A public purchasing agency supplies hospitals from regional depots, where staff still steer every pallet by hand. We invite designs for a driverless pallet truck that fetches pallets from the floor and delivers them unattended.

1. Supply 200 trucks a year. The price ceiling is 42,000 euros each without fleet software, and dedicated tooling may cost 150,000 euros in all.
2. Carry 2,000 kg, with its centre 600 mm from the pallet's near edge.
3. Take pallets to EN 13698-1 and EN 13698-2 from their open ends. The tightest entry has two pockets, each 227 mm wide and 100 mm high, on either side of a 145 mm block.
4. Carry the pallet's underside at least 90 mm above the floor, and raise it within 3.5 s.
5. Travel at 1.8 m/s laden on the level, and stop within 2 m of a stop signal.
6. Stay within 2,100 mm long, 1,100 mm wide and 2,050 mm high, everything included. The truck's outermost corner must turn within a radius of 1,800 mm.
7. Truck and load together may weigh 3,000 kg, the limit of our goods lifts.
8. Work four hours at 20 pallets an hour, then recharge unattended within 2.5 hours.
9. Run indoors at 5 to 40 °C, on concrete with steps of up to 5 mm at its joints.
10. Meet ISO 3691-4, and protect people in both directions of travel, also with a pallet on board.
11. One technician must change the battery in 20 minutes, and the driving tyre without taking out the drive assembly. Rolling bearings must be standard sizes with at least two suppliers.
12. The maker is a truck builder that welds and machines. It has no stamping presses, and its trimming machine reaches 300 mm deep into a shell.

**Design reasoning**

### Where 2,000 kg goes

I budget 650 kg for the truck, so 2,650 kg (26 kN) rolls. The lift limit leaves the truck 1,000 kg at most, and that settles the layout.

| Choice | Option, sized at the limits | Result |
|---|---|---|
| Layout | Counterweight truck, wheels 200 mm ahead of the load: 2,000 × 800 / 750 = 2,130 kg just to balance | Too heavy |
| | Flat carrier under the pallet: a 2 kW drive in a 100 mm pocket | No room |
| | Forks with load rollers under the load | Chosen |
| Lifting the tips | A cylinder in each fork: 36 kN at 135 bar needs a 58 mm bore, before its wall, in a 64 mm fork | No room |
| | One cylinder at the heel; cranks and rods to the rollers | Chosen |
| Keeping grip | Sprung drive wheel: laden braking needs about 8 kN on it, but the empty truck puts only about 5 kN there | It would lift the truck |
| | Rigid drive wheel, sprung castors | Chosen |

One steered drive wheel stands on the centre line, 1,263 mm ahead of the raised load rollers. The payload adds 19.6 × 218 / 1,263 = 3.4 kN to it, about 8.4 kN in all. With the forks just off the floor, the rollers stand 57 mm further back, and it carries about 9.1 kN. Each castor has two springs of 44 N/mm, pressed in by 20 mm. They hold its arm on a stop with 1.8 kN, so it props a leaning truck and gives 10 mm to a bump.

### Forks for a 100 mm pocket

The forks are 170 mm wide and 540 mm overall. That leaves 27 mm beside the centre block and 30 mm outside. Lowered, their top is at 85 mm. They rise 125 mm, so the pallet's underside travels at 210 − 100 = 110 mm.

A short link joins a crank on the fork frame to the chassis. As the frame rises, the crank pushes a rod, and the rod swings the roller arm down. Between the two ends of travel the rod's ideal length differs by only 0.3 mm, which keeps heel and tip level within 1.5 mm.

Lowered, each arm carries about 8.3 kN at 144 mm against a rod lever of 33 mm: 8.3 × 144 / 33 = 36 kN in the rod. At the crank's pivot the link's force joins it, which makes 38 kN. This sizes three things:

- **Rod:** a 28.6 mm bar, 790 mm between pins, buckles at π²EI/L² = 109 kN. A 20 mm bar would buckle at 26 kN.
- **Pins:** 25 mm, in double shear: 38,000 / (2 × 491) = 39 MPa. Bending governs: 19,000 × 22 / 1,534 = 272 MPa, against a yield point of about 750 MPa.
- **Bushes:** two per eye, each 25 mm long: 38,000 / (2 × 25 × 25) = 30 MPa, greased bronze.

### Three driven axes

| Axis | Needed | Provided |
|---|---|---|
| Drive | Rolling at 2 %: 520 N × 0.115 m = 60 N m | 2 kW at 3,000 rpm through 20:1: 120 N m, peak 300; 150 rpm on a 230 mm wheel is 1.8 m/s |
| Steering | Scrubbing at rest: 0.7 × 8.4 kN × 75 mm / 4 = 110 N m | 400 W servo through 40 × 6 = 240:1: 200 N m, peak 400 |
| Lift | 19.6 kN load, about 1.9 kN frame, and friction: 24.5 kN | 50 mm bore: about 125 bar; relief at 135 bar gives 26.5 kN |

The drive wheel overhangs its bearings. The nearer one, a 32008, takes about 9.1 × 125 / 84.5 = 13.5 kN. The shaft sees 9,100 × 40.5 / 6,302 = 58 MPa under that bearing. A slewing ring of 180 × 255 mm passes the wheel's load to the chassis.

At 47 mm/s the pump delivers about 1.2 kW of hydraulic power from a 2 kW motor. The barrel is 63.5 mm outside. At a 200 bar shock its hoop stress is 20 × (31.75² + 25²) / (31.75² − 25²) = 85 MPa.

The brake has two stages of 10 N m. Both together give 20 × 20 / 0.115 = 3.5 kN, or 1.3 m/s² laden. The empty truck would slow at 5.4 m/s² and could lift its load rollers off the floor, so a capacitor holds the second stage off for 1 s. With a load on, a pressure switch takes the capacitor out.

### Pieces at 200 trucks a year

| Pieces | Material | Process, and what it asks of the shape |
|---|---|---|
| Chassis, fork frame, guards | S235 plate and section | Laser, saw, bend, weld; mostly flat outlines, pin bores finished after welding |
| Forks; fork ties | S355, 6.35 and 12.7 mm | Laser; forks bent to a 15 mm inside radius |
| Cranks, links, clevises | S355 | Cut from plate or bar, then machined |
| Roller arms | 42CrMo4 | Investment cast, as hub, lug and both cheeks are one piece |
| Rods; link pins | C45; 42CrMo4 | Turned; pins ground, from quenched and tempered bar |
| Gear case | Cast iron | Sand cast; parted on its middle plane, drafted, bored |
| Gears, shafts | 16MnCr5, 42CrMo4, C45 | Turned; gears hobbed |
| Front cover, deck | ABS | Vacuum formed; draft and round creases |
| Screen and head shells | ABS | Injection moulded; 2.8 mm walls, 1° draft |
| Electronics plate; charging block | Aluminium 5052; acetal | Laser; milled |

The price and tooling limits favour vacuum forming for the 978 mm front cover, since an injection mould of that size would take much of the tooling money. The cover is 235 mm deep, within the trimming reach. Upper side wings would make it about 465 mm deep, so they are separate flat bands.

Bought parts include the motors, bevel set, slewing ring, wheels, castors, power pack, battery, scanners and controls. The gearbox, load rollers and castor wheels run in bearings with standard numbers. The slewing ring and the fork frame's four guide rollers have none.

### Leads that move, and a hose that doesn't

Power pack and barrel both stand on the chassis, so the hose never flexes. Motor leads hang in a loop above the steering axis, and fork leads in loops that roll with the lift. The battery feeds a 250 A fuse, an isolator and two contactors. A stop opens the contactors and also cuts torque, the lift circuit and the brake coils.

Two corner scanners look ahead. Three more look along the forks, low enough to see under a raised pallet: one on the centre line and one on each flank. Without the right one, a strip behind each roller pair that can hide an ankle would stay dark and run past the fork tip. The flank scanners stand 674 mm apart, and their lines of sight past a roller pair close in by 0.485 + 0.092 = 0.577 mm per millimetre, so they cross after 674 / 0.577 = 1,168 mm. The fork tips are 1,246 mm away. What stays dark lies under the fork itself, where no leg can stand. The right scanner has its own input at the safety controller; its price is still to be found. Lowered forks stand in these scanners' view, so they must stay raised until their tips are right in front of the pallet. During the entry, forks and pallet blocks fill that view; how people are protected meanwhile must be worked out before release.

### Building and servicing it

1. Weld and coat the frames. Stand the cylinder on its seat.
2. Lower the fork frame into its two channels and pin the linkage from below and the flanks.
3. Bolt on the castors and the crosshead, then lift in the assembled drive unit and screw its plate to two pedestals.
4. Fit post, pack, battery, electronics, bumper, deck, screen, head and covers.

The battery slides out sideways on acetal strips, behind a door with five screws. It weighs 58 kg, so a lift table must take it. With the steering turned and the wheel rolled round, its five screws come up behind a hatch in the skirt. The wheel then comes out below the jacked truck.

### Check against the brief

The model below still lacks any change of bearing, and that holds up its release, as does the open question of protecting people during pallet entry.

- **Volume:** the processes suit 200 a year. **Price and tooling:** not costed; formed covers, flat plate, one cylinder and one drive wheel serve them.
- **2,000 kg at 600 mm:** to be tested. Rods, pins and cylinder hold on paper; forks and welds need a proof load.
- **Pallets:** met from open ends, with 15 mm above the forks. They can't cross bottom boards.
- **Carrying height:** met by calculation, 110 mm. **Lift time:** 125 / 47 = 2.7 s, but not yet shown: about 3 kN of the 24.5 kN is estimated friction, and the relief valve leaves only 8 % above it. Friction must be measured at full load, and the relief pressure raised if it proves higher.
- **Speed:** met by calculation, 1.8 m/s cover first, except where dust forces a cut. That would miss the brief and stays open: a tyre with more grip must then be found, or the agency asked to allow the cut. Forks first it is held to 0.3 m/s, which slows each pick-up.
- **Stopping:** to be tested; 1.2 m of braking plus 0.5 m for a 0.3 s response. It needs a grip of 0.42, so a dusty floor lengthens it. The scanners' stop fields are set from stops on the dustiest floor it will meet, and its speed is cut there if 2 m isn't kept.
- **Size:** met, 1,875 × 930 × 1,831 mm. The bumper's line lies 81 mm out from the side panel. With its buttons facing out, the hand pendant is 80 mm deep and would leave 1 mm; its holster turns it a quarter, to 66 mm, and holds it 5 mm inside the line.
- **Turning:** met, 1,553 mm with the forks raised and 1,609 mm with them lowered.
- **Goods lift:** 2,650 kg by budget; to be weighed.
- **Four hours:** to be tested; 4.8 kWh allows 1.2 kW on average. **Recharge:** 200 Ah at 100 A takes about 2 h; to be tested.
- **Floor steps:** to be tested; castors give 10 mm and the roller pairs rock 8°. Starting laden with the leading rollers against a 5 mm step is missed: it takes 8.8 × 0.553 = 4.9 kN, and the drive's peak gives 300 / 0.115 = 2.6 kN. The truck must back off and take a run, which the controls have yet to provide. **5 to 40 °C:** to be tested.
- **ISO 3691-4 and people in both directions:** not yet met while the forks enter a pallet, and otherwise to be tested; beyond the fork tips, the load rollers hide nothing from all three rear scanners.
- **Battery in 20 minutes:** to be tested. **Tyre:** met. **Bearings:** standard numbers for the others, but not yet met for the slewing ring and the guide rollers, whose second suppliers are still to be confirmed. Where there is none, a size that two makers list must replace it, and the steel around it must follow.
- **Maker's limits:** met; no stamping tools, and a 235 mm deep cover.

design.py (build123d, millimetres) builds the pieces and their assembly, and ends with product, the parts list, where each made piece names the folder of its shop programs. Part 1 of 6:

FILE: design.py
"""Driverless pallet truck for 2,000 kg, with its forks raised. The red cover faces -y, the forks point to +y."""

import math
from collections import defaultdict
from functools import cache, partial

from build123d import *


# Stock sheet and plate
T15, T27, T30, T48, T63, T79, T95, T127, T159, T190, T508 = 1.52, 2.66, 3.04, 4.76, 6.35, 7.94, 9.53, 12.7, 15.88, 19.05, 50.8
PITCH = {3: 0.5, 4: 0.7, 5: 0.8, 6: 1, 8: 1.25, 10: 1.5, 12: 1.75, 16: 2, 20: 2.5}
CLEAR = {3: 3.4, 4: 4.5, 5: 5.5, 6: 6.6, 8: 9, 10: 11, 12: 13}
SIDES = (-1, 1)
SHAFT_FIT, HOUSING_FIT = 0.012, 0.016  # ball bearings' seats, k5 and M7
CONE_FIT, CUP_FIT = 0.04, 0.06  # tapered rollers' seats, p6 and S7

# Plan of the body: a wide arc in front, a short flat, round corners, straight sides
FRONT_Y, FRONT_R, FRONT_ARC, CORNER_R, HALF, BACK_Y = -235, 2000, 8, 95, 385, 230

# Chassis
SKIRT_Z, BASE_TOP, TOP_Z = 45, 238, 1215
BASE_Z, TOP_UNDER, MAST_Y = BASE_TOP - T159, TOP_Z - T127, BACK_Y + T79
WALL_OUT, WALL_Y = 382.5, 2
WALL_IN = WALL_OUT - T79
HATCH_HALF, HATCH_Z, HATCH_SCREW_X, HATCH_SCREW_Z, HATCH_SLOT = 175, (76, 236), 150, (90, 163), 14
HATCH_VENT, HATCH_VENT_Z = (56, 8), 158
RAIL_Y, RAIL_Z, RAIL_H = 36, (755, 1165), 50
SHELF_Z, SHELF_X, SHELF_Y, SHELF_RECESS = 490, 190, 52, 80
UPRIGHT_X, UPRIGHT_Z, UPRIGHT_W, UPRIGHT_H, UPRIGHT_WALL, EAR_X = 294, 200, 82.55, 44.45, 9.525, 265
CROSS_Z, CROSS_HALF, CROSS_W, CROSS_H, CROSS_WALL = 1317, 405, 101.6, 38.1, 3.175
CROSS_SCREWS = [(362, MAST_Y + 25), (362, MAST_Y + 65)]
PANEL_SCREWS = [(22, 290), (22, 680), (22, 1060), (205, 290), (205, 1098)]
BAND_SCREWS = [(64, 1175), (195, 1175)]
BASE_WAYS, REAR_WAY = [(300, -135), (335, 165)], (-90, 190)
TOP_WAY, FORK_WAY, WAY_D, HOSE_WAY_D, HAND_D = (322, 85), (90, 1050), 30, 32, 76
LEAD_WAY_D = 25  # a safety lead goes through with its plug on, and a slit grommet closes the hole
FAN_AT, FAN_PITCH = (0, 1110), 71.5

# Red cover and deck
COVER_Z, COVER_TOP, COVER_WALL, COVER_HALF, COVER_DRAFT = 240, 1218, 3.3, 380, 3
SHOULDER_Z, BAND_Z, SET_BACK, CREASE_R = 1065, 1131, 32, 9
SUNK_Z, SUNK_HALF, SUNK_R, SUNK_DEPTH, SUNK_TILT = 428, (178, 224), 50, 11, 0.012
COVER_SCREW, COVER_SIDE_Z, TAB = (238, 1192), (290, 900), 44
COVER_SIDE_Y = WALL_Y - TAB / 2 - (COVER_WALL + T79) * math.sin(math.radians(COVER_DRAFT))
COVER_HOLE, COVER_WASHER, COVER_PAD, COVER_SQUEEZE = 11, (6.4, 18, 1.6), 1.5, 0.25  # the cover floats 2.5 each way under rubber washers
DECK_Z, DECK_RIM, DECK_TOP, DECK_BEVEL, DECK_WALL = 1219, 1247, 1283, 66, 3
DECK_SCREWS, COLLAR = [(250, -40), (250, 130)], (200, 162)
STOP_X, STOP_Y = 352, 85
PULL_AT, PULL_SIZE, DOOR_VENTS = (130, 1015), (120, 90), [(130 + 44 * k, z) for k in (-1, 0, 1) for z in (888, 902)]

# Bumper and corner scanners
BUMPER_HALF, BUMPER_FRONT, BUMPER_R, BUMPER_Z, BUMPER_TOP, EDGE_DEPTH = 465, -325, 145, 25, 80, 32
BUMPER_SHELF_Z, EDGE_SCREW_Z, EDGE_LEAD_Z, BUMPER_LUG_X, BUMPER_LUG_Y, BUMPER_PAIR = 68, 45, 95, 288, -45, 11
GUARD_Z, GUARD_SCREW_Z, GUARD_SIDE_Y, SCANNER_OUT, SCANNER_W, SCANNER_TOP = 193, 176, -96, 44, 60, 182
SCANNER_SCREWS, SCANNER_LEAD, RECESS_Z, RECESS_ARC = [(-15, 168), (15, 168)], (262, 128), (88, 184), 24
SOCKET_Z, SOCKET_L, EDGE_SOCKET, ELBOW = 140, 10, (EDGE_DEPTH / 2 - BUMPER_HALF, 65), (28, 18)  # M12 x 1 to IEC 61076-2-101

# Three more scanners look along the forks, 50 to 80 over the floor and so under a raised pallet; behind the load rollers, the outer two's views cross before the fork tips
REAR_SCANNER_X, REAR_SCANNER_Y, REAR_DROP, REAR_GUARD_HALF, REAR_GUARD_SCREW = (0, -337, 337), 304, 42, 38, (24, 172)
REAR_SCREWS = [(x + dx, z) for x in REAR_SCANNER_X for dx, z in ((s * REAR_GUARD_SCREW[0], REAR_GUARD_SCREW[1]) for s in SIDES)]
REAR_LEADS = [(x, SOCKET_Z - REAR_DROP) for x in (-52, -285, 285)]

# Post, screen and head
POST_Y, POST_W, POST_D, POST_WALL = 26, 127, 101.6, 4.763
POST_Z, POST_BOLTS, CAP_SCREWS, CAP_DOWELS = TOP_Z + T127, (170, 130), (84, 58), [(-42, 0), (42, 0)]
SCREEN_Z, SCREEN_H, SCREEN_HALF, SCREEN_D, SHELL_WALL, SHELL_DRAFT = 1293, 340, (190.5, 173.5), 72, 2.8, 1
DISPLAY_Z, DISPLAY_W, DISPLAY_H, DISPLAY_SCREWS = 197, 274, 217, (294, 150)
BUTTON_Z, BUTTON_PITCH, AERIAL_Z, SOCKETS = 34, 58.5, 105, [(-1, 72), (-1, 38), (1, 62)]
SHELL_PILLAR = 45
SHELL_SCREWS, SCREEN_BOLTS, SCREEN_WAYS = [(168, 18), (166, 88), (156, 322)], [(40, 50), (40, 290)], [(0, 90), (0, 130)]
HEAD_Z, HEAD_H, HEAD_HALF, HEAD_FRONT, HEAD_CORNER, HEAD_BACK = 1690, 110, 185, -165, -115, 110
HEAD_R, HEAD_PILLAR = (HEAD_HALF**2 + (HEAD_CORNER - HEAD_FRONT) ** 2) / (2 * (HEAD_CORNER - HEAD_FRONT)), 100
POST_TOP = HEAD_Z - T127
HEAD_SCREWS, LIDAR_Y, LIDAR_Z, LIDAR_SCREWS, STAND_SCREWS = [(164, -96), (156, 82)], -62, 1760, (48, 36), (132, 24)
LAMP_X, CAMERA_X, CAMERA_Y, SPEAKER_X, SPEAKER_Y, FACE_Z, GREEN_AT, SPOT_Y = -103, -58, -138, 103, -112, 52, (-55, 64), -140
SPOT_WAY, HEAD_SEAM_X, DISPLAY_LAMPS = (0, SPOT_Y + 30), 165, [(130, 92), (130, 72)]
CAMERA_FEET, SPEAKER_FEET = [(CAMERA_X, CAMERA_Y + s * 7) for s in SIDES], [(SPEAKER_X + s * 20, SPEAKER_Y) for s in SIDES]

# Charging block and pendant
CHARGE_Y, CHARGE_Z, CHARGE_SIZE, CHARGE_BARS, CHARGE_SCREWS, BAR_SCREWS = 100, 421, (160, 100, 72), (-24, 24), (120, 76), (-40, 40)
DOCK_X, DOCK_WELL, DOCK_THREAD = 40, 30, 24  # the switch that finds the charger, between the bars
PENDANT_AT, PENDANT_FACE, HOLSTER_SCREWS = (-422, 42, 848), -39, [(34, 826), (34, 808)]  # its buttons face the rear, so that it stays inside the bumper's line

# Drive unit, in its own frame on the floor under the steering axis
# Both gear stages share one vented oil bath, up to the plug in the case's end; lid and motor lie on liquid sealant
DRIVE_Y, WHEEL_R, WHEEL_W, WHEEL_PCD, STEER_RANGE, STEER_STOP = -45, 115, 75, 85, 95, 100
HELIX, HELIX_M, MOTOR_TEETH, LAY_TEETH, BEVEL_TEETH = 15, 2, 19, 62, (7, 43)
LAY_X = HELIX_M * (MOTOR_TEETH + LAY_TEETH) / 2 / math.cos(math.radians(HELIX))
MOTOR_LEAD = math.pi * HELIX_M * MOTOR_TEETH / math.sin(math.radians(HELIX))
NOSE_X, SEAL_X, BEARING_X, CROWN_X, OUTER_X, CASE_X = 18, 21, 31, 80, 116, 124
SEAL_TRACK = 39.9  # 40 h11 to DIN 3760, hardened and plunge ground; the bearing's cone passes clear of it
KEY_SEATS, KEY_L, HUB_X, SHIM = (-3.5, 98), 32, (-22, 14), 0.5
UPPER_BEARING, LID_RECESS = "7204", 36  # the layshaft's upper bearing stands above the oil, so it is sealed and greased for life
LID_PLAY = 0.01  # its seat is H7: the outer ring stands still, and the lid slides over it
HELICAL_W, STEER_W, PINION_HUB, ENCODER_HUB = 24, 20, 27, 18
DRUM_R, MOUTH_R, COVER_PCD = 93, 80, 173
LAY_SEAT_Z, TUB_Z, TUB_FLOOR, HELICAL_Z, CASE_TOP = 205, 239, 252, 258, 292
LOCK_NUT_Z, OIL_LEVEL, DRAIN_AT, BREATHER_AT, HUB_FIT = HELICAL_Z + HELICAL_W + 2, 266, (0, -64), (146, -21), 0.06
TUB_R, TUB_END, TUB_WALL = 89, (-8, 48), 18
LID_TOP = CASE_TOP + T190
STEER_M, STEER_TEETH, PINION_TEETH, STEER_REDUCER, ENCODER_ANGLE = 2.5, 108, 18, 40, 220
STEER_A = STEER_M * (STEER_TEETH + PINION_TEETH) / 2
RING_ID, RING_OD, RING_H, RING_PCD = 180, 255, 25, (197, 240)
RING_Z = LID_TOP + 25
PLATE_Z = RING_Z + RING_H - 3
PLATE_TOP = PLATE_Z + T190
PINION_Z, STEER_Z = HELICAL_Z - LID_TOP, LID_TOP + 2 - PLATE_TOP
STOP_R, STOP_D, MOTOR_PCD, MOTOR_H, BRAKE_PCD, BRAKE_H, REDUCER_PCD, ENCODER_SCREWS = 155, 16, 146, 250, 96, 48, 100, [(0, -26), (0, 26)]
PEDESTAL_X, PLATE_BOLTS, PLATE_DOWEL, FIXTURE_HOLE = 245, [(255, -42), (255, 42)], (268, 0), (190, 0)
DOWEL_HOLE, DOWEL_SLOT = 10.03, 14  # one dowel locates the plate, and the other clocks it in a slot
LID_HOLE, LID_SLOT = 8.03, 10  # and so do the lid's

# Sprung castors, in their own frame on the floor under the swivel
# The drive wheel is rigid. Two springs hold each castor's arm on its stop with 1.8 kN, and shims set its wheel down to the floor:
# so a castor props the truck as soon as it leans, and gives only to a bump
CASTOR_X, CASTOR_Y, CASTOR_R, CASTOR_TRAIL, CASTOR_BOLTS = 264, 25, 62.5, 40, (80, 60)
SWING_Y, SWING_Z, SWING_HALF, SWING_TAIL, YOKE_HALF, CASTOR_PLATE, SWIVEL_Z = -40, 92, 31, (26, 8), 38, 8, 192
CASTOR_FLANGE, CASTOR_SHIMS = (110, 80), 3
CASTOR_TOP = BASE_Z - CASTOR_SHIMS * T15
BUMP = 7  # degrees of the swing arm: 10 mm up
SPRING_WIRE, SPRING_OD, SPRING_COILS, SPRING_FITTED, SPRING_FREE = 5.5, 35, 8, 80, 100
SPRING_SEATS, SPIGOT_D, SPIGOT_H = [(s * 50, CASTOR_TRAIL) for s in SIDES], 22, 8

# Fork frame, with its heights as lowered. The forks, 540 over all, enter the open ends of EN 13698-1 (800 x 1200) and -2 (1000 x 1200) pallets
LIFT, FORK_X, FORK_W, FORK_H, FORK_TOP, FORK_L, FORK_BEND = 125, 185, 170, 64, 85, 1150, 15
FORK_Y, HEEL_Y, HEEL_HALF, FRAME_TOP, NOSE_L, NOSE_HALF = 326, 400, 340, 1040, 130, 42
BELLY_Z, ROOT_L, ROOT_TAPER, CRANK_SLOT_L, CRANK_SLOT_R = 12, 200, 200, 65, 10
NUT_WINDOW, NUT_WINDOW_AT = (24, 50, 10), 121
HEEL_FRONT, TIP_Y, FORK_UNDER, TIE_FOOT = HEEL_Y - T79, HEEL_Y + FORK_L, FORK_TOP - T63, FORK_TOP - FORK_H + 6
GUIDE_ROLLER_Y, GUIDE_ROLLER_Z, GUIDE_ROLLER_D, GUIDE_SHIM = MAST_Y + UPRIGHT_W / 2, (260, 950), 62.5, 2
NOSE_Y, SENSOR_WALL, TIP_SENSOR_Z, CHEEK_Y = TIP_Y - NOSE_L, TIP_Y - 18, 57, MAST_Y + 14
FLAG_Z, PALLET_SENSOR, JUNCTION_AT, JUNCTION_SCREWS = 1015, (120, 130), (0, 770), (78, 40)
HEEL_NOTCH, PALLET_EYE, EYE_SCREWS = (305, 180), (0, 175), (92, 26)

# Lift cylinder, from the shoulder of its foot; it stands between two spherical seats and takes no bending
RAM_Y, ROD_D, BARREL_OD, BORE, FOOT_H, FOOT_SPIGOT, PORT_Z, GLAND_NOSE, GLAND_HEAD = 290, 36, 63.5, 50, 44, 30, 24, 24, 18
PILOT_D, SEAT_H, CUSHION_H, PISTON_H, RAM_L, GUSSET_X = 20, 11, 4, 30, 205, 48
GLAND_THREAD, GLAND_PITCH, SEAL_AT, BAND_AT, BAND_W = 56, 1.5, 5, 15, 10
PILOT_H, FOOT_Z = SEAT_H + T190 + CUSHION_H, BASE_TOP + SEAT_H
BARREL_L = FOOT_SPIGOT + PISTON_H + LIFT + GLAND_NOSE
RAM_Z = FOOT_Z + FOOT_H + FOOT_SPIGOT
BEAM_Z = RAM_Z + RAM_L + SEAT_H
BEAM_WAYS = [(s * PALLET_SENSOR[0], HEEL_FRONT - 45) for s in SIDES]

# Linkage: crank and roller arm lift heel and tip alike, within 1.5 mm
# The middle member of each joint runs on two greased bronze bushes, at 31 MPa or less; a spring pin locks the joint's pin in the outer plate
PIN_D, LINK_PIN_D, PIN_FIT, BUSH_WALL, BUSH_L, LINK_BUSH_L, FORK_GAP, EYE_R, ACCESS_D = 20, 25, 0.02, 1.5, 15, 23.5, 57.15, 19, 30
BUSH_OD, LINK_BUSH_OD, CLIP_W, CLIP_GROOVE, LOCK_D, NIPPLE_D = PIN_D + 2 * BUSH_WALL, LINK_PIN_D + 2 * BUSH_WALL, 1.3, 19, 6, 6
CRANK_AT, CRANK_LONG, CRANK_SHORT, CRANK_ANGLE, CRANK_WAY = (362, 109), 225, 62, 74, 64
LINK_AT, LINK_L, LINK_WAY_Y, LINK_WAY_W, LINK_BAR, LINK_ENDS, LINK_LAP = (160, 268), 100, 108, 100, 38.1, (-21, 64), 28
LUG_GAP, LUG_R, LUG_SLOPE, LINK_SHIM = 63.5, 26, 30, 1.5
ROD_L, ROD_BAR, ROD_START, HEEL_BLOCK_W, BLOCK_W, BLOCK_L, ROD_FLATS, FLATS_AT = 790, 28.575, 50, 31.75, 25.4, 70, 24, (170, 202)
HEEL_THREAD, HEEL_PITCH, TIP_THREAD, TIP_PITCH, ROD_ENGAGED, ROD_SPARE, BLOCK_TAP, ROD_NUT_H = 22, 2.5, 20, 1.5, 32, 28, 44, 11
ROD_END = ROD_START + BLOCK_L - ROD_ENGAGED
ARM_Z, ARM_L, ARM_SHORT, ARM_ANGLE, HUB_R, BRIDGE_R, HUB_L = 30, 144, 35, 105, 17, 15, 32
ROLLER_R, ROLLER_W, ROLLER_PITCH, AXLE_L, ROCK, ROCK_R = 40, 70, 104, 74, 8, 23.5
AXLE_D, ROLLER_SHIM = 19.985, 1.8  # the axle stands still and slides through its bearings (g6), and the roller floats 0.4 between the plates
CARRIER_OUT, PIVOT_IN = AXLE_L / 2 + T95, FORK_W / 2 - T63 - T127
ARM_IN = CARRIER_OUT + BUSH_WALL + 0.75
ARM_OUT = ARM_IN + BUSH_L
LINK_PIN_L, LINK_LOCK, ARM_LOCK, CARRIER_CLIP = 92, (FORK_GAP + T159) / 2, PIVOT_IN + T127 / 2, ARM_OUT + 0.4
CHEEK_OUT = FORK_X + FORK_W / 2 + T159
LIMIT_SWITCHES = [(CHEEK_OUT - T159 / 2, FLAG_Z + k * LIFT) for k in (0, 1)]

# Battery, power pack and electronics
BATTERY, BATTERY_Y, CLAMP_X, CLAMP_SCREWS, CLAMP_REACH = (600, 160, 480), 58, 220, [(-20, 40), (20, 40)], 45
STRIP_X, STRIP_Y, STRIP_SCREWS = (-305, 380), (100, 195), (-270, 30, 330)
BATTERY_Z = SHELF_Z + T63
BATTERY_TOP, BATTERY_PLUGS = BATTERY_Z + BATTERY[2], {"power": (250, 90, 60, 40), "signal": (185, 80, 20, 13)}
PACK_X, PACK_Y, PACK_SCREWS, PACK_GAUGES = 285, -40, (-41, 41), [(50, 52), (50, 12)]
RELIEF_BAR = 135
BOARD_Y, PANEL_X, PANEL_BOLTS, PANEL_WINDOW = RAIL_Y - T63, (-365, 190), (-345, 170), (-140, 1042)
WINDOW_SIZE = (110, 34)
BOARD_AT, BOARD_SIZE, BOARD_HOLES, BOARD_RISE = (-30, 975), (160, 100), (150, 90), 12
LOOM_Y, ISOLATOR_Y, ISOLATOR_SCREWS, ISOLATOR_STUDS = -80, 138, (80, 36), [(-13, 0), (13, 0)]
IO_PORTS = {name: (-57 + 19 * k, 38) for k, name in enumerate(["supply", "can", "left green", "right green", "white", "spot", "buttons"])}
IO_PORTS |= {name: (-57 + 19 * k, -38) for k, name in enumerate(["forks", "low", "high", "spare", "fan", "valve", "pump"])} | {"stop": (68, -12)}
# centre on the electronics plate or on the bulkhead, then width, height and depth
PLATE_UNITS = {
    "Traction drive": ((-30, 820), (170, 150, 66)),
    "Steering drive": ((-235, 820), (140, 110, 46)),
    "Safety controller": ((-260, 965), (200, 100, 60)),
    "Computer": ((-35, 1120), (190, 110, 60)),
    "Router": ((-245, 1105), (140, 80, 40)),
    "Converter": ((125, 1110), (100, 60, 36)),
    "Brake buffer": ((-290, 1040), (100, 44, 50)),
    "Precharge unit": ((125, 1050), (100, 44, 30)),
    "Branch fuses": ((125, 972), (100, 96, 30)),
    "Contactor-1": ((125, 884), (90, 64, 62)),
    "Contactor-2": ((125, 812), (90, 64, 62)),
}
WALL_UNITS = {
    "Fuse holder": ((160, 1095), (90, 44, 30)),
    "Charge fuse": ((-160, 1095), (90, 44, 30)),
    "Charge contactor": ((-220, CHARGE_Z), (110, 90, 62)),
}
UNITS = PLATE_UNITS | WALL_UNITS


# ---------------------------------------------------------------- places


def sin(a):
    return math.sin(math.radians(a))


def cos(a):
    return math.cos(math.radians(a))


def tan(a):
    return math.tan(math.radians(a))


def polar(r, a):
    return Vector(r * cos(a), r * sin(a))


def heading(a, b):
    return math.degrees(math.atan2(b.Y - a.Y, b.X - a.X))


def around(r, angles, x=0):
    return [(x + r * cos(a), r * sin(a)) for a in angles]


def grid(w, h, x=0, y=0):
    return [(x + i * w / 2, y + j * h / 2) for i in SIDES for j in SIDES]


def both(spots):
    return [(s * x, y) for s in SIDES for x, y in spots]


def up(z):
    return Plane.XY.offset(z)


def down(z):
    return Plane((0, 0, z), x_dir=(1, 0, 0), z_dir=(0, 0, -1))


def front(y):
    """Faces the red cover; its x and y are the truck's x and z."""
    return Plane.XZ.offset(-y)


def rear(y):
    return Plane((0, y, 0), x_dir=(-1, 0, 0), z_dir=(0, 1, 0))


def flank(x):
    """Faces +x; its x and y are the truck's y and z."""
    return Plane.YZ.offset(x)


def facing(at, way):
    """An upright plane through a point in plan; its y is the height."""
    return Plane((at[0], at[1], 0), x_dir=polar(1, way + 90), z_dir=polar(1, way))


def on(plane, spots):
    return [Location(plane) * Pos(x, y) for x, y in spots]


def arc_wall(x, inset=0, y=FRONT_Y):
    """The body's curved front at x."""
    way = math.degrees(math.asin(x / (FRONT_R - inset))) - 90
    return facing(tuple(Vector(0, y + FRONT_R) + polar(FRONT_R - inset, way)), way)


def plan_points(inset=0, y=FRONT_Y, half=HALF, corner=CORNER_R, draft=0):
    """The right half of the plan: end of the front arc, end of the flat, centre of the corner, end of the corner."""
    flat = (half - FRONT_R * sin(FRONT_ARC) - corner * (cos(draft) - sin(FRONT_ARC))) / cos(FRONT_ARC)
    a = Vector(0, y + FRONT_R) + polar(FRONT_R - inset, FRONT_ARC - 90)
    b = a + polar(flat, FRONT_ARC)
    centre = b + polar(corner - inset, FRONT_ARC + 90)
    return a, b, centre, centre + polar(corner - inset, -draft)


def flat_wall(side, x, inset=0):
    """The short flat between the skirt's front and its corner."""
    a = plan_points(inset)[0]
    at = a + polar((x - a.X) / cos(FRONT_ARC), FRONT_ARC)
    return facing((side * at.X, at.Y), side * FRONT_ARC - 90)


def cover_side(side, inset=0):
    end = plan_points(inset, half=COVER_HALF, draft=COVER_DRAFT)[3]
    at = end + polar((COVER_SIDE_Y - end.Y) / cos(COVER_DRAFT), 90 - COVER_DRAFT)
    return facing((side * at.X, at.Y), side * (90 - COVER_DRAFT) - 90)


def corner_wall(side, out):
    at = plan_points()[2] + polar(CORNER_R + out, -45)
    return facing((side * at.X, at.Y), side * 45 - 90)


def deck_bevel(side, inset=0):
    slope = math.degrees(math.atan2(DECK_TOP - DECK_RIM, DECK_BEVEL - 1.5))
    z = DECK_RIM + (HALF - 0.5 - STOP_X) * tan(slope)
    return Plane((side * STOP_X, STOP_Y, z), x_dir=(0, 1, 0), z_dir=(side * sin(slope), 0, cos(slope))).offset(-inset)


def drafted(at, way, z):
    """The wall of a moulded shell, at a height over a point of its rim."""
    rim = facing(at, way)
    return Plane(rim.from_local_coords((0, z, -z * tan(SHELL_DRAFT))), x_dir=rim.x_dir, z_dir=rim.z_dir + Vector(0, 0, tan(SHELL_DRAFT)))


def shell_side(side, height):
    """A side wall of the screen's shell, in the shell's own frame."""
    taper = math.degrees(math.atan2(SCREEN_HALF[0] - SCREEN_HALF[1], SCREEN_H))
    return drafted((side * (SCREEN_HALF[0] - height * tan(taper)), height), 90 - side * (90 - taper), SCREEN_D / 2 - 8)


def head_face(x, z):
    """The head's curved front."""
    way = math.degrees(math.asin(x / HEAD_R)) - 90
    return drafted(tuple(Vector(0, HEAD_FRONT + HEAD_R) + polar(HEAD_R, way)), way, z)


def head_side(side):
    return drafted((side * HEAD_HALF, GREEN_AT[0]), 90 - side * 90, GREEN_AT[1])


def edge_walls(inset):
    """Where the switch edge is screwed to its carrier."""
    sides = [facing((s * (BUMPER_HALF - inset), -60), s * 90 - 90) for s in SIDES]
    return [arc_wall(x, inset, BUMPER_FRONT) for x in (-220, 0, 220)] + sides


def edge_lead_wall():
    return facing((-HALF, BASE_WAYS[1][1]), 180)


def bumper_lugs():
    return [w for s in SIDES for w in (flat_wall(s, BUMPER_LUG_X), facing((s * HALF, BUMPER_LUG_Y), s * 90 - 90))]


def guard_walls(side):
    return flat_wall(side, BUMPER_LUG_X), facing((side * HALF, GUARD_SIDE_Y), side * 90 - 90)


def bumper_screws():
    return [tuple(w.from_local_coords((s * BUMPER_PAIR, 0, 20)))[:2] for w in bumper_lugs() for s in SIDES]


def meet(a, ra, b, rb):
    """Where two bars of these lengths from a and b come together, left of the line from a to b."""
    d = (b - a).length
    return a + polar(ra, heading(a, b) + math.degrees(math.acos((ra * ra + d * d - rb * rb) / (2 * ra * d))))


def arm_turn(raised):
    return -math.degrees(math.asin((ARM_Z + raised - ROLLER_R) / ARM_L))


# The raised linkage, as (y, z)
LINK_PIN = Vector(LINK_AT)
CRANK_PIN = Vector(CRANK_AT) + Vector(0, LIFT)
TOE_PIN = meet(CRANK_PIN, CRANK_LONG, LINK_PIN, LINK_L)
CRANK_TURN = heading(CRANK_PIN, TOE_PIN)
HEEL_PIN = CRANK_PIN + polar(CRANK_SHORT, CRANK_TURN + CRANK_ANGLE)
ARM_TURN = arm_turn(LIFT)
ROD_TURN = math.degrees(math.asin((ARM_Z + LIFT + ARM_SHORT * sin(ARM_TURN + ARM_ANGLE) - HEEL_PIN.Y) / ROD_L))
TIP_PIN = HEEL_PIN + polar(ROD_L, ROD_TURN)
ARM_PIN = TIP_PIN - polar(ARM_SHORT, ARM_TURN + ARM_ANGLE)
CARRIER_PIN = ARM_PIN + polar(ARM_L, ARM_TURN)
ARM_Y = ARM_PIN.X

# The bushed eyes of a piece: centre, then distance and direction of the grease nipple
CRANK_EYES = [(Vector(), 24, 165), (Vector(CRANK_LONG, 0), 21, 60), (polar(CRANK_SHORT, CRANK_ANGLE), 22, 100)]
ARM_EYES = [(Vector(), 36.5, 45), (polar(ARM_SHORT, ARM_ANGLE), EYE_R, 45)]
LINK_EYES = [(Vector(), LINK_BAR / 2, -90)]

LID_SCREWS = around(TUB_R - TUB_WALL / 2, (-100, -30, 30, 100), LAY_X) + around(TUB_END[1] - TUB_WALL / 2, (140, 220), TUB_END[0])
LID_DOWELS = around(TUB_R - TUB_WALL / 2, (-65, 65), LAY_X)
COVER_SCREWS = around(COVER_PCD / 2, range(0, 360, 60))
WHEEL_SCREWS = around(WHEEL_PCD / 2, range(0, 360, 72))
MOTOR_SCREWS = around(MOTOR_PCD / 2, range(45, 360, 90))
BRAKE_SCREWS = around(BRAKE_PCD / 2, (30, 150, 270))
SENSOR_CAP_SCREWS = [(-28, 0), (28, 0)]
INNER_RING_SCREWS = around(RING_PCD[0] / 2, [22.5 + 45 * k for k in range(8)])
OUTER_RING_SCREWS = around(RING_PCD[1] / 2, range(30, 360, 60))
REDUCER_SCREWS = around(REDUCER_PCD / 2, range(45, 360, 90))
ENCODER_PLACE = Rot(0, 0, ENCODER_ANGLE) * Pos(STEER_A, 0)


def unit_screws(name):
    w, h, _ = UNITS[name][1]
    return grid(w - 12, h - 14)


def unit_holes(units):
    return [(at[0] + x, at[1] + y) for name, (at, _) in units.items() for x, y in unit_screws(name)]


# ---------------------------------------------------------------- sketches and features


def outline(*corners):
    """A polygon of (x, y), or (x, y, radius) for a round corner."""
    with BuildSketch() as sketch:
        Polygon(*[tuple(c)[:2] for c in corners], align=None)
        for x, y, r in (c for c in corners if isinstance(c, tuple) and len(c) == 3 and c[2]):
            fillet(sketch.vertices().sort_by_distance((x, y, 0))[0], r)
    return sketch.sketch


def symmetric(*corners):
    """A polygon from its right half."""
    return outline(*corners, *[(-c[0], *c[1:]) for c in reversed(corners)])


def rect(x0, x1, y0, y1, r=0):
    return outline((x0, y0, r), (x1, y0, r), (x1, y1, r), (x0, y1, r))


def centred(w, h, r=0, x=0, y=0):
    return rect(x - w / 2, x + w / 2, y - h / 2, y + h / 2, r)


def disc(d, x=0, y=0):
    return Face(Wire.make_circle(d / 2, Plane((x, y, 0))))


def belt(*circles):
    """The outline that a belt takes round circles (x, y, r), given anticlockwise."""
    centres, radii, count = [Vector(c[:2]) for c in circles], [c[2] for c in circles], len(circles)
    ways = [heading(centres[k - 1], centres[k]) - math.degrees(math.acos((radii[k - 1] - radii[k]) / (centres[k] - centres[k - 1]).length)) for k in range(count)]
    edges = []
    for k, (centre, r) in enumerate(zip(centres, radii)):
        come, go = ways[k], ways[(k + 1) % count]
        edges.append(Edge.make_line(centres[k - 1] + polar(radii[k - 1], come), centre + polar(r, come)))
        edges.append(Edge.make_three_point_arc(*[centre + polar(r, a) for a in (come, come + (go - come) % 360 / 2, go)]))
    return Face(Wire(edges))


def plan_line(inset=0, back=BACK_Y, y=FRONT_Y, half=HALF, corner=CORNER_R, draft=0):
    """The plan's edge, from the rear left round the front to the rear right."""
    a, b, centre, c = plan_points(inset, y, half, corner, draft)
    mid, end = centre + polar(corner - inset, -45), c + polar((back - c.Y) / cos(draft), 90 - draft)
    la, lb, lmid, lc, lend = [Vector(-p.X, p.Y) for p in (a, b, mid, c, end)]
    line, arc = Edge.make_line, Edge.make_three_point_arc
    return Wire([line(lend, lc), arc(lc, lmid, lb), line(lb, la), arc(la, (0, y + inset), a), line(a, b), arc(b, mid, c), line(c, end)])


def plan(inset=0, back=BACK_Y, back_r=0, **shape):
    edge = plan_line(inset, back, **shape)
    face = Face(Wire([*edge.edges(), Edge.make_line(edge @ 1, edge @ 0)]))
    return face.fillet_2d(back_r, [v for v in face.vertices() if abs(v.Y - back) < 0.01]) if back_r else face


def bumper_plan(inset, back=0):
    return plan(inset, back, y=BUMPER_FRONT, half=BUMPER_HALF, corner=BUMPER_R)


def folded(t, r, *line):
    """Section of sheet bent to the inside radius r; it lies left of the line."""
    points = [Vector(p) for p in line]
    ways = [heading(a, b) for a, b in zip(points, points[1:])]
    near, far = [], []
    for p, come, go in zip(points, [ways[0], *ways], [*ways, ways[-1]]):
        turn = (go - come + 180) % 360 - 180
        q = p + polar(t / cos(turn / 2), come + turn / 2 + 90)
        radii = (0, 0) if abs(turn) < 1e-6 else (r + t, r) if turn > 0 else (r, r + t)
        near.append((p.X, p.Y, radii[0]))
        far.append((q.X, q.Y, radii[1]))
    return outline(*near, *reversed(far))


def teeth(module, count, helix=0, backlash=0.12):
    """Involute teeth of 20 degrees, with one tooth on +x."""
    r = module * count / 2 / cos(helix)
    pressure = math.atan(math.tan(math.radians(20)) / cos(helix))
    base, tip, root = r * math.cos(pressure), r + module, r - 1.25 * module

    def width(radius):
        a = math.acos(min(base / radius, 1))
        return math.degrees(math.pi / 2 / count - backlash / 2 / r + math.tan(pressure) - pressure - math.tan(a) + a)

    start, edges = max(base, root), []
    radii = [start + (tip - start) * f for f in (0, 0.1, 0.3, 0.6, 1)]
    for k in range(count):
        a, step = 360 * k / count, 360 / count
        for s in SIDES:
            edges.append(Edge.make_spline([polar(q, a + s * width(q)) for q in radii]))
            if start > root:
                edges.append(Edge.make_line(polar(root, a + s * width(start)), polar(start, a + s * width(start))))
        edges.append(Edge.make_three_point_arc(*[polar(tip, a + s * width(tip)) for s in (-1, 0, 1)]))
        edges.append(Edge.make_three_point_arc(*[polar(root, a + b) for b in (width(start), step / 2, step - width(start))]))
    return Face(Wire(edges))


def pad(sketch, z0, z1, plane=Plane.XY, mode=Mode.ADD):
    """Extrudes a sketch between two heights over a plane."""
    extrude(Location(plane.offset(z0)) * sketch, amount=z1 - z0, dir=plane.z_dir, mode=mode)


def cut(sketch, z0, z1, plane=Plane.XY):
    pad(sketch, z0, z1, plane, Mode.SUBTRACT)


def turned(*corners, plane=Plane.XY, mode=Mode.ADD):
    """Revolves a half section of (radius, height), or (radius, height, chamfer), about a plane's normal."""
    points = []
    for k, c in enumerate(corners):
        p = Vector(c[:2])
        points += [p + (Vector(corners[(k + s) % len(corners)][:2]) - p).normalized() * c[2] for s in SIDES] if len(c) == 3 else [p]
    section = Face(Wire.make_polygon([plane.from_local_coords((p.X, 0, p.Y)) for p in points]))
    revolve(section, Axis(plane.origin, plane.z_dir), mode=mode)


def tube(inside, outside, z0, z1, edge=0, plane=Plane.XY):
    c = (edge,) if edge else ()
    hole = c if inside else ()
    turned((inside / 2, z0, *hole), (outside / 2, z0, *c), (outside / 2, z1, *c), (inside / 2, z1, *hole), plane=plane)


def drill(d, spots, plane, depth, above=0.5):
    """Holes down from a plane."""
    with Locations(*[place * Pos(0, 0, above) for place in on(plane, spots)]):
        Cylinder(d / 2, depth + above, align=(Align.CENTER, Align.CENTER, Align.MAX), mode=Mode.SUBTRACT)


def tap(d, spots, plane, depth):
    """Blind threads, drilled three pitches deeper."""
    drill(d, spots, plane, depth)
    drill(round(d - PITCH[d] + 0.01, 1), spots, plane, depth + 3 * PITCH[d])


def sink(d, spots, plane, depth):
    """Holes for ISO 10642 screws."""
    with Locations(*on(plane, spots)):
        CounterSinkHole(CLEAR[d] / 2, 1.12 * d, depth + 0.5, 90)


def pierce(t, *patterns):
    """Holes through a plate that lies on z = 0, as (diameter, spots)."""
    for d, spots in patterns:
        drill(d, spots, up(t), t + 0.5)


def keyway(width, to, z0, z1):
    cut(rect(0, to, -width / 2, width / 2), z0, z1)


def nipple_seats(eyes):
    return [facing(tuple(centre + polar(r, way)), way) for centre, r, way in eyes]


def bush_seats(eyes, half):
    """A seat through each eye, and a nipple's thread that opens between its two bushes."""
    for (centre, r, _), seat in zip(eyes, nipple_seats(eyes)):
        drill(LINK_BUSH_OD, [(centre.X, centre.Y)], up(half), 2 * half + 1)
        drill(NIPPLE_D, [(0, 0)], seat, r)


def hexagon(across):
    return outline(*around(across / 2 / cos(30), range(0, 360, 60)))


# ---------------------------------------------------------------- chassis


def make_skirt():
    with BuildPart() as p:
        pad(plan(), SKIRT_Z, BASE_TOP)
        cut(plan(T95, BACK_Y + 1), SKIRT_Z, BASE_TOP)
        far, corner = Vector(0, FRONT_Y + FRONT_R), plan_points()[2]
        cut(outline(*[far + polar(FRONT_R + r, a - 90) for r, a in ((-20, -3), (20, -3), (20, 3), (-20, 3))]), 105, 185)  # to reach the wheel's screws and the oil's drain
        for s in SIDES:
            wedge = [corner + polar(r, a - 45) for r, a in ((70, -RECESS_ARC), (120, -RECESS_ARC), (120, RECESS_ARC), (70, RECESS_ARC))]
            cut(outline(*[(s * q.X, q.Y) for q in wedge]), *RECESS_Z)  # the scanner's recess
            drill(6, [(0, z) for z in HATCH_SCREW_Z], arc_wall(s * HATCH_SCREW_X), T95 + 1)
            drill(LEAD_WAY_D, [(0, SCANNER_LEAD[1])], arc_wall(s * SCANNER_LEAD[0]), T95 + 1)
            for wall in guard_walls(s):
                drill(6, [(0, GUARD_SCREW_Z)], wall, T95 + 1)
        drill(LEAD_WAY_D, [(0, EDGE_LEAD_Z)], edge_lead_wall(), T95 + 1)  # the bumper's lead
    return p.part


def make_recess_plate():
    """Closes the back of a scanner's recess; its y is the height."""
    half = (CORNER_R - T95) * sin(RECESS_ARC + 2)
    with BuildPart() as p:
        pad(rect(-half, half, RECESS_Z[0] - 20, RECESS_Z[1] + 10), -T48, 0)
    return p.part


def make_wheel_hatch():
    far, spread = Vector(0, FRONT_Y + FRONT_R), math.degrees(HATCH_HALF / FRONT_R)
    with BuildPart() as p:
        pad(disc(2 * (FRONT_R + T27), far.X, far.Y), *HATCH_Z)
        cut(disc(2 * FRONT_R, far.X, far.Y), *HATCH_Z)
        pad(outline(far, *[far + polar(1.1 * FRONT_R, s * spread - 90) for s in SIDES]), *HATCH_Z, mode=Mode.INTERSECT)
        for s in SIDES:
            for z in HATCH_SCREW_Z:
                cut(belt((0, z, CLEAR[6] / 2), (0, z + HATCH_SLOT, CLEAR[6] / 2)), -1, T27 + 1, arc_wall(s * HATCH_SCREW_X))
        cut(belt(*[(s * (HATCH_VENT[0] - HATCH_VENT[1]) / 2, HATCH_VENT_Z, HATCH_VENT[1] / 2) for s in SIDES]), -1, T27 + 1, arc_wall(0))
    return p.part


def make_base_deck():
    with BuildPart() as p:
        pad(plan(T95), 0, T159)
        cut(rect(-180, 180, -500, DRIVE_Y + 180, 175), 0, T159)
        for s in SIDES:
            cut(centred(LINK_WAY_W, 2 * (BACK_Y - LINK_WAY_Y), 8, s * FORK_X, BACK_Y), 0, T159)
        pierce(T159, (8, both(grid(*CASTOR_BOLTS, CASTOR_X, CASTOR_Y))), (WAY_D, both(BASE_WAYS) + [REAR_WAY]))
    return p.part


def make_bulkhead():
    near, far, web = FORK_X - CRANK_WAY / 2, FORK_X + CRANK_WAY / 2, UPRIGHT_X + UPRIGHT_H
    notch = [(near, SKIRT_Z), (near, 230, 6), (far, 230, 6), (far, SKIRT_Z)]
    ears = [(HALF, CROSS_Z), (HALF - 20, CROSS_Z), (HALF - 20, TOP_Z, 4), (web, TOP_Z, 4), (web, CROSS_Z), (EAR_X, CROSS_Z), (EAR_X, TOP_Z, 4)]
    with BuildPart() as p:
        pad(symmetric(*notch, (HALF, SKIRT_Z), *ears), 0, T79)
        for y, w in ((-24, 36), (-8, 58), (8, 58), (24, 36)):
            cut(centred(w, 8, 3.9, FAN_AT[0], FAN_AT[1] + y), 0, T79)
        clamps = [(s * CLAMP_X + x, BATTERY_TOP + z) for s in SIDES for x, z in CLAMP_SCREWS]
        pierce(T79, (HOSE_WAY_D, [(0, FOOT_Z + PORT_Z)]), (16, both([FORK_WAY])), (LEAD_WAY_D, REAR_LEADS))
        pierce(T79, (8, clamps), (12, LIMIT_SWITCHES), (6, REAR_SCREWS), (4, grid(FAN_PITCH, FAN_PITCH, *FAN_AT) + unit_holes(WALL_UNITS)))
    return p.part


def make_side_plate():
    top, sill, lintel = TOP_UNDER, SHELF_Z, BATTERY_TOP + 105  # a hand reaches the battery's plugs and clamps
    with BuildPart() as p:
        pad(outline((WALL_Y, BASE_TOP), (BACK_Y, BASE_TOP), (BACK_Y, sill), (SHELF_Y, sill, 4), (SHELF_Y, lintel, 20), (BACK_Y, lintel), (BACK_Y, top), (WALL_Y, top)), 0, T79)
        leads = [(CHARGE_Y, CHARGE_Z + z) for z in CHARGE_BARS]
        pierce(T79, (6, PANEL_SCREWS + BAND_SCREWS), (CLEAR[6], grid(*CHARGE_SCREWS, CHARGE_Y, CHARGE_Z)), (18, leads), (4, HOLSTER_SCREWS))
        pierce(T79, (ACCESS_D, [LINK_AT]), (LEAD_WAY_D, [(CHARGE_Y - DOCK_X, CHARGE_Z)]))  # for the link's reamer and pin, and the dock switch's lead
    return p.part


def make_top_plate():
    """Post and isolator are screwed on from below, and a hand reaches each stop button, so the deck stays on"""
    with BuildPart() as p:
        pad(plan(6, y=FRONT_Y + SET_BACK, half=COVER_HALF), 0, T127)
        pad(rect(-WALL_OUT, WALL_OUT, WALL_Y, BACK_Y), 0, T127)
        pierce(T127, (70, [(0, POST_Y)]), (HAND_D, both([TOP_WAY])), (CLEAR[10], grid(*POST_BOLTS, 0, POST_Y)), (6, both(DECK_SCREWS)))
        pierce(T127, (4, grid(*ISOLATOR_SCREWS, 0, ISOLATOR_Y)))
        cut(centred(64, 50, 7, 0, ISOLATOR_Y), 0, T127)
    return p.part


def make_rail():
    with BuildPart() as p:
        pad(centred(2 * WALL_IN, RAIL_H), 0, T79)
        pierce(T79, (8, [(x, 0) for x in PANEL_BOLTS]), (CLEAR[10], [(PACK_X + x, 0) for x in PACK_SCREWS]))
    return p.part


def make_battery_shelf():
    """From wall to wall; the drive unit is lifted out past its recess."""
    with BuildPart() as p:
        pad(symmetric((SHELF_X, SHELF_RECESS, 20), (SHELF_X + 40, SHELF_Y, 10), (WALL_IN, SHELF_Y), (WALL_IN, BACK_Y)), 0, T79)
        cut(centred(44, 90, 14, -338, 130), 0, T79)
        pierce(T79, (6, [(x, y) for x in STRIP_SCREWS for y in STRIP_Y]))
    return p.part


def make_slide_strip():
    with BuildPart() as p:
        pad(rect(*STRIP_X, -15, 15, 6), 0, T63)
        sink(6, [(x, 0) for x in STRIP_SCREWS], up(T63), T63)
    return p.part


def make_cover_tab():
    with BuildPart() as p:
        pad(centred(TAB, 2 * (TOP_UNDER - COVER_SCREW[1])), 0, T79)
        pierce(T79, (6, [(0, 0)]))
    return p.part


def make_pedestal():
    with BuildPart() as p:
        pad(centred(POST_D, POST_W, 2 * POST_WALL), 0, PLATE_Z - T190 - BASE_TOP)
        cut(centred(POST_D - 2 * POST_WALL, POST_W - 2 * POST_WALL, POST_WALL), 0, PLATE_Z - T190 - BASE_TOP)
    return p.part


def make_pedestal_pad():
    """Its x runs from the steering axis."""
    with BuildPart() as p:
        pad(centred(POST_D + 14, POST_W + 14, 12, PEDESTAL_X), 0, T190)
        pierce(T190, (12, PLATE_BOLTS), (10, [PLATE_DOWEL]))
    return p.part


def make_link_lug():
    """The lock pin goes in square to its slope."""
    start, peak = LINK_WAY_Y - 35, LINK_PIN + polar(LUG_R / cos(LUG_SLOPE / 2), 90 + LUG_SLOPE / 2)
    with BuildPart() as p:
        pad(outline((start, BASE_TOP), (BACK_Y, BASE_TOP), (BACK_Y, peak.Y), (peak.X, peak.Y, 10), (start, peak.Y - (peak.X - start) * tan(LUG_SLOPE))), 0, T127)
        pierce(T127, (LINK_PIN_D, [LINK_AT]))
        drill(LOCK_D, [(0, T127 / 2)], facing(LINK_AT, 90 + LUG_SLOPE).offset(LUG_R), 3 * LUG_R)
    return p.part


def make_bumper_lug():
    with BuildPart() as p:
        pad(outline((-22, 0), (22, 0), (22, 33, 5), (-22, 33, 5)), 0, T95)
        pierce(T95, (8, [(s * BUMPER_PAIR, 20) for s in SIDES]))
    return p.part


def make_upright():
    w, h, t = UPRIGHT_W / 2, UPRIGHT_H, UPRIGHT_WALL
    with BuildPart() as p:
        pad(symmetric((w, 0), (w, h), (w - t, h), (w - t, t)), 0, CROSS_Z - UPRIGHT_Z)
    return p.part


def make_crosshead_lug():
    x0 = UPRIGHT_X + UPRIGHT_H
    with BuildPart() as p:
        pad(rect(x0, HALF, MAST_Y, MAST_Y + UPRIGHT_W), 0, T127)
        pierce(T127, (10, CROSS_SCREWS))
    return p.part


def make_crosshead():
    w, h, t = CROSS_W, CROSS_H, CROSS_WALL
    spots = [(x, y - MAST_Y - w / 2 + T79) for x, y in both(CROSS_SCREWS)]
    with BuildPart() as p:
        pad(centred(w, h, 2 * t), -CROSS_HALF, CROSS_HALF, flank(0))
        cut(centred(w - 2 * t, h - 2 * t, t), -CROSS_HALF, CROSS_HALF, flank(0))
        drill(19, spots, up(h / 2), t + 1)
        drill(CLEAR[10], spots, up(t - h / 2), t + 1)
    return p.part


def make_tube_plug():
    """Its gripping ribs are drawn as a plain tight shank"""
    w, h, t = CROSS_W, CROSS_H, CROSS_WALL
    with BuildPart() as p:
        pad(centred(w, h, 2 * t), 0, 3)
        chamfer(p.edges().group_by(Axis.Z)[-1], 1)
        pad(centred(w - 2 * t + 0.04, h - 2 * t + 0.04, t), -14, 0)
        cut(centred(w - 4 * t, h - 4 * t, 1), -14, 0)
    return p.part

def make_cylinder_seat():
    with BuildPart() as p:
        pad(symmetric((75, MAST_Y), (75, MAST_Y + 100, 10)), 0, T190)
        pierce(T190, (PILOT_D + 2, [(0, RAM_Y)]))
    return p.part


def make_gusset():
    """On the chassis it reaches from the base deck to the battery's shelf, which take the cylinder's moment."""
    height = SHELF_Z - BASE_TOP
    with BuildPart() as p:
        pad(outline((0, 0), (95, 0), (95, 30), (20, height), (0, height)), 0, T127)
    return p.part


def make_end_washer():
    with BuildPart() as p:
        pad(disc(45), 0, T48)
        pierce(T48, (CLEAR[12], [(0, 0)]))
    return p.part


# ---------------------------------------------------------------- covers


def sunk_outline(y, grow):
    low, high = SUNK_HALF
    return Location(front(y)) * symmetric((low + grow, SUNK_Z - grow, SUNK_R + grow), (high + grow, 1200))


@cache
def cover_form(wall=0, past=0):
    """All that the red cover encloses, from its outer face or from a wall further in; it runs past its edges by so much."""
    sink_by = wall * math.tan(math.atan2(SET_BACK, BAND_Z - SHOULDER_Z) / 2)
    levels = [(COVER_Z - past, 0), (SHOULDER_Z - sink_by, 0), (BAND_Z - sink_by, SET_BACK), (COVER_TOP + past, SET_BACK)]
    with BuildPart() as sunk:
        loft([sunk_outline(FRONT_Y - 15, 32 + wall * 1.34), sunk_outline(FRONT_Y + 45, wall * 1.34 - 28)], ruled=True)
        floor = Pos(0, 0, 300) * plan(wall, 300, y=FRONT_Y + SUNK_DEPTH)
        extrude(floor, amount=1000, dir=(0, SUNK_TILT, 1), mode=Mode.SUBTRACT)
    with BuildPart() as p:
        loft([Pos(0, 0, z) * plan(wall, past, y=FRONT_Y + back, half=COVER_HALF, draft=COVER_DRAFT) for z, back in levels], ruled=True)
        for (z, _), r in zip(levels[1:3], (CREASE_R - wall, CREASE_R + wall)):
            fillet([e for e in p.edges() if abs((e @ 0).Z - z) + abs((e @ 1).Z - z) < 0.01 and e.center().Y < past - 1], r)
        add(sunk.part, mode=Mode.SUBTRACT)
        near = [e for e in p.edges() if abs(e.center().X) < 262 and SUNK_Z - 40 < e.center().Z < BAND_Z - 11 and e.center().Y < FRONT_Y + 80]
        fillet([e for e in near if creased(p.part, e)], 5)
    return p.part


def creased(solid, edge):
    a, b = [f.normal_at(edge @ 0.5) for f in solid.faces() if any(edge.is_same(e) for e in f.edges())]
    return a.get_angle(b) > 3


def cover_screw_planes(inset=0):
    top = [(arc_wall(s * COVER_SCREW[0], 0, FRONT_Y + SET_BACK).offset(-inset - 0.1 * bool(inset)), COVER_SCREW[1]) for s in SIDES]
    return top + [(cover_side(s).offset(-inset), z) for s in SIDES for z in COVER_SIDE_Z]


def make_red_cover():
    with BuildPart() as p:
        add(cover_form())
        add(cover_form(COVER_WALL, 20), mode=Mode.SUBTRACT)
        for plane, z in cover_screw_planes():
            drill(COVER_HOLE, [(0, z)], plane, COVER_WALL + 1)
    return p.part


def band_edge(drop):
    return [(WALL_Y + 0.5, SHOULDER_Z + 5 - drop), (60, BAND_Z - 20 - drop, 80), (BACK_Y - 1, BAND_Z - 10 - drop)]


def make_side_band():
    # The red cover's upper wing is a piece of its own, as the router can't trim so deep a shell
    with BuildPart() as p:
        pad(outline(*band_edge(0), (BACK_Y - 1, COVER_TOP), (WALL_Y + 0.5, COVER_TOP)), 0, 3)
        pierce(3, (7, BAND_SCREWS))
    return p.part


def side_panel_outline():
    return outline((WALL_Y + 0.5, COVER_Z, 2), (BACK_Y - 1, COVER_Z, 2), *reversed(band_edge(1.5)))


def make_battery_door():
    with BuildPart() as p:
        pad(side_panel_outline(), 0, T15)
        cut(centred(*PULL_SIZE, 6, *PULL_AT), 0, T15)
        for y, z in DOOR_VENTS:
            cut(belt((y - 15, z, 3), (y + 15, z, 3)), 0, T15)
        pierce(T15, (CLEAR[6], PANEL_SCREWS))
    return p.part


def make_door_pull():
    """Its retaining barbs are drawn as a plain tight shank"""
    w, h = PULL_SIZE
    with BuildPart() as p:
        pad(centred(w + 0.04, h + 0.04, 6), -24, 0)
        pad(centred(w + 12, h + 12, 10), 0, 2.5)
        chamfer(p.edges().group_by(Axis.Z)[-1], 1.5)
        cut(centred(w - 5, h - 5, 4), -22, 0)
        cut(centred(w - 5, h - 27, 4, 0, -11), 0, 2.5)
    return p.part


def make_side_panel():
    with BuildPart() as p:
        pad(side_panel_outline(), 0, T15)
        cut(centred(CHARGE_SIZE[0] + 3, CHARGE_SIZE[1] + 3, 9, CHARGE_Y, CHARGE_Z), 0, T15)  # it comes off over the charging block
        pierce(T15, (CLEAR[6], PANEL_SCREWS), (CLEAR[4], HOLSTER_SCREWS))
    return p.part


@cache
def deck_form(wall=0, past=0):
    """All that the deck encloses: a drafted rim, a bevel and a flat top."""
    slope = math.atan2(DECK_TOP - DECK_RIM, DECK_BEVEL - 1.5)
    draft = 1.5 / (DECK_RIM - DECK_Z)
    rim_drop = wall * math.tan((math.pi / 2 - slope) / 2) - wall * draft / 2
    levels = [(DECK_Z - past, wall - past * draft), (DECK_RIM - rim_drop, 1.5 + wall - rim_drop * draft), (DECK_TOP - wall, DECK_BEVEL + wall * math.tan(slope / 2))]
    with BuildPart() as p:
        loft([Pos(0, 0, z) * plan(i, BACK_Y - 2 - i, 84 - i, y=FRONT_Y + SET_BACK, half=HALF + 1) for z, i in levels], ruled=True)
        for (z, _), r in zip(levels[1:], (9 - wall, 14 - wall)):
            fillet([e for e in p.edges() if abs((e @ 0).Z - z) + abs((e @ 1).Z - z) < 0.01], r)
    return p.part


def make_deck():
    with BuildPart() as p:
        add(deck_form())
        add(deck_form(DECK_WALL, 10), mode=Mode.SUBTRACT)
        cut(centred(POST_W + 4, POST_D + 4, 10, 0, POST_Y), DECK_TOP - 10, DECK_TOP)
        drill(7, both(DECK_SCREWS), up(DECK_TOP), DECK_WALL + 1)
        drill(38, [(0, ISOLATOR_Y)], up(DECK_TOP), DECK_WALL + 1)
        for s in SIDES:
            drill(22.5, [(0, 0)], deck_bevel(s), DECK_WALL + 1)  # IEC 60947 22 mm panel hole
    return p.part


def make_post_collar():
    with BuildPart() as p:
        pad(centred(*COLLAR, 12), 0, T79)
        cut(centred(POST_W + 4, POST_D + 4, 10), 0, T79)
    return p.part


# ---------------------------------------------------------------- bumper and scanners


def make_bumper_carrier():
    with BuildPart() as p:
        pad(bumper_plan(EDGE_DEPTH), BUMPER_Z, BUMPER_SHELF_Z + T48)
        cut(bumper_plan(EDGE_DEPTH + T48, 1), BUMPER_Z, BUMPER_SHELF_Z + T48)
        for wall in edge_walls(EDGE_DEPTH):
            drill(CLEAR[6], [(0, EDGE_SCREW_Z)], wall, T48 + 1)
    return p.part


def make_bumper_shelf():
    with BuildPart() as p:
        pad(bumper_plan(EDGE_DEPTH + T48), 0, T48)
        cut(plan(-1.5), 0, T48)
        pierce(T48, (CLEAR[8], bumper_screws()))
    return p.part


def make_switch_edge():
    path = plan_line(EDGE_DEPTH, 0, y=BUMPER_FRONT, half=BUMPER_HALF, corner=BUMPER_R)
    x, d = EDGE_DEPTH - BUMPER_HALF, EDGE_DEPTH
    section = outline((x, BUMPER_Z), (x, BUMPER_TOP, 4), (x - d, BUMPER_TOP, 16), (x - d, 50, 11), (x - 20, 48, 0.5), (x - 20, BUMPER_Z, 5))
    with BuildPart() as p:
        sweep(Location(front(0)) * section, path)
        for wall in edge_walls(EDGE_DEPTH):
            drill(6, [(0, -EDGE_SCREW_Z)], Plane(wall.origin, wall.x_dir, -wall.z_dir), 12)
        pad(disc(12, *EDGE_SOCKET), -SOCKET_L, 0, front(0))
    return p.part
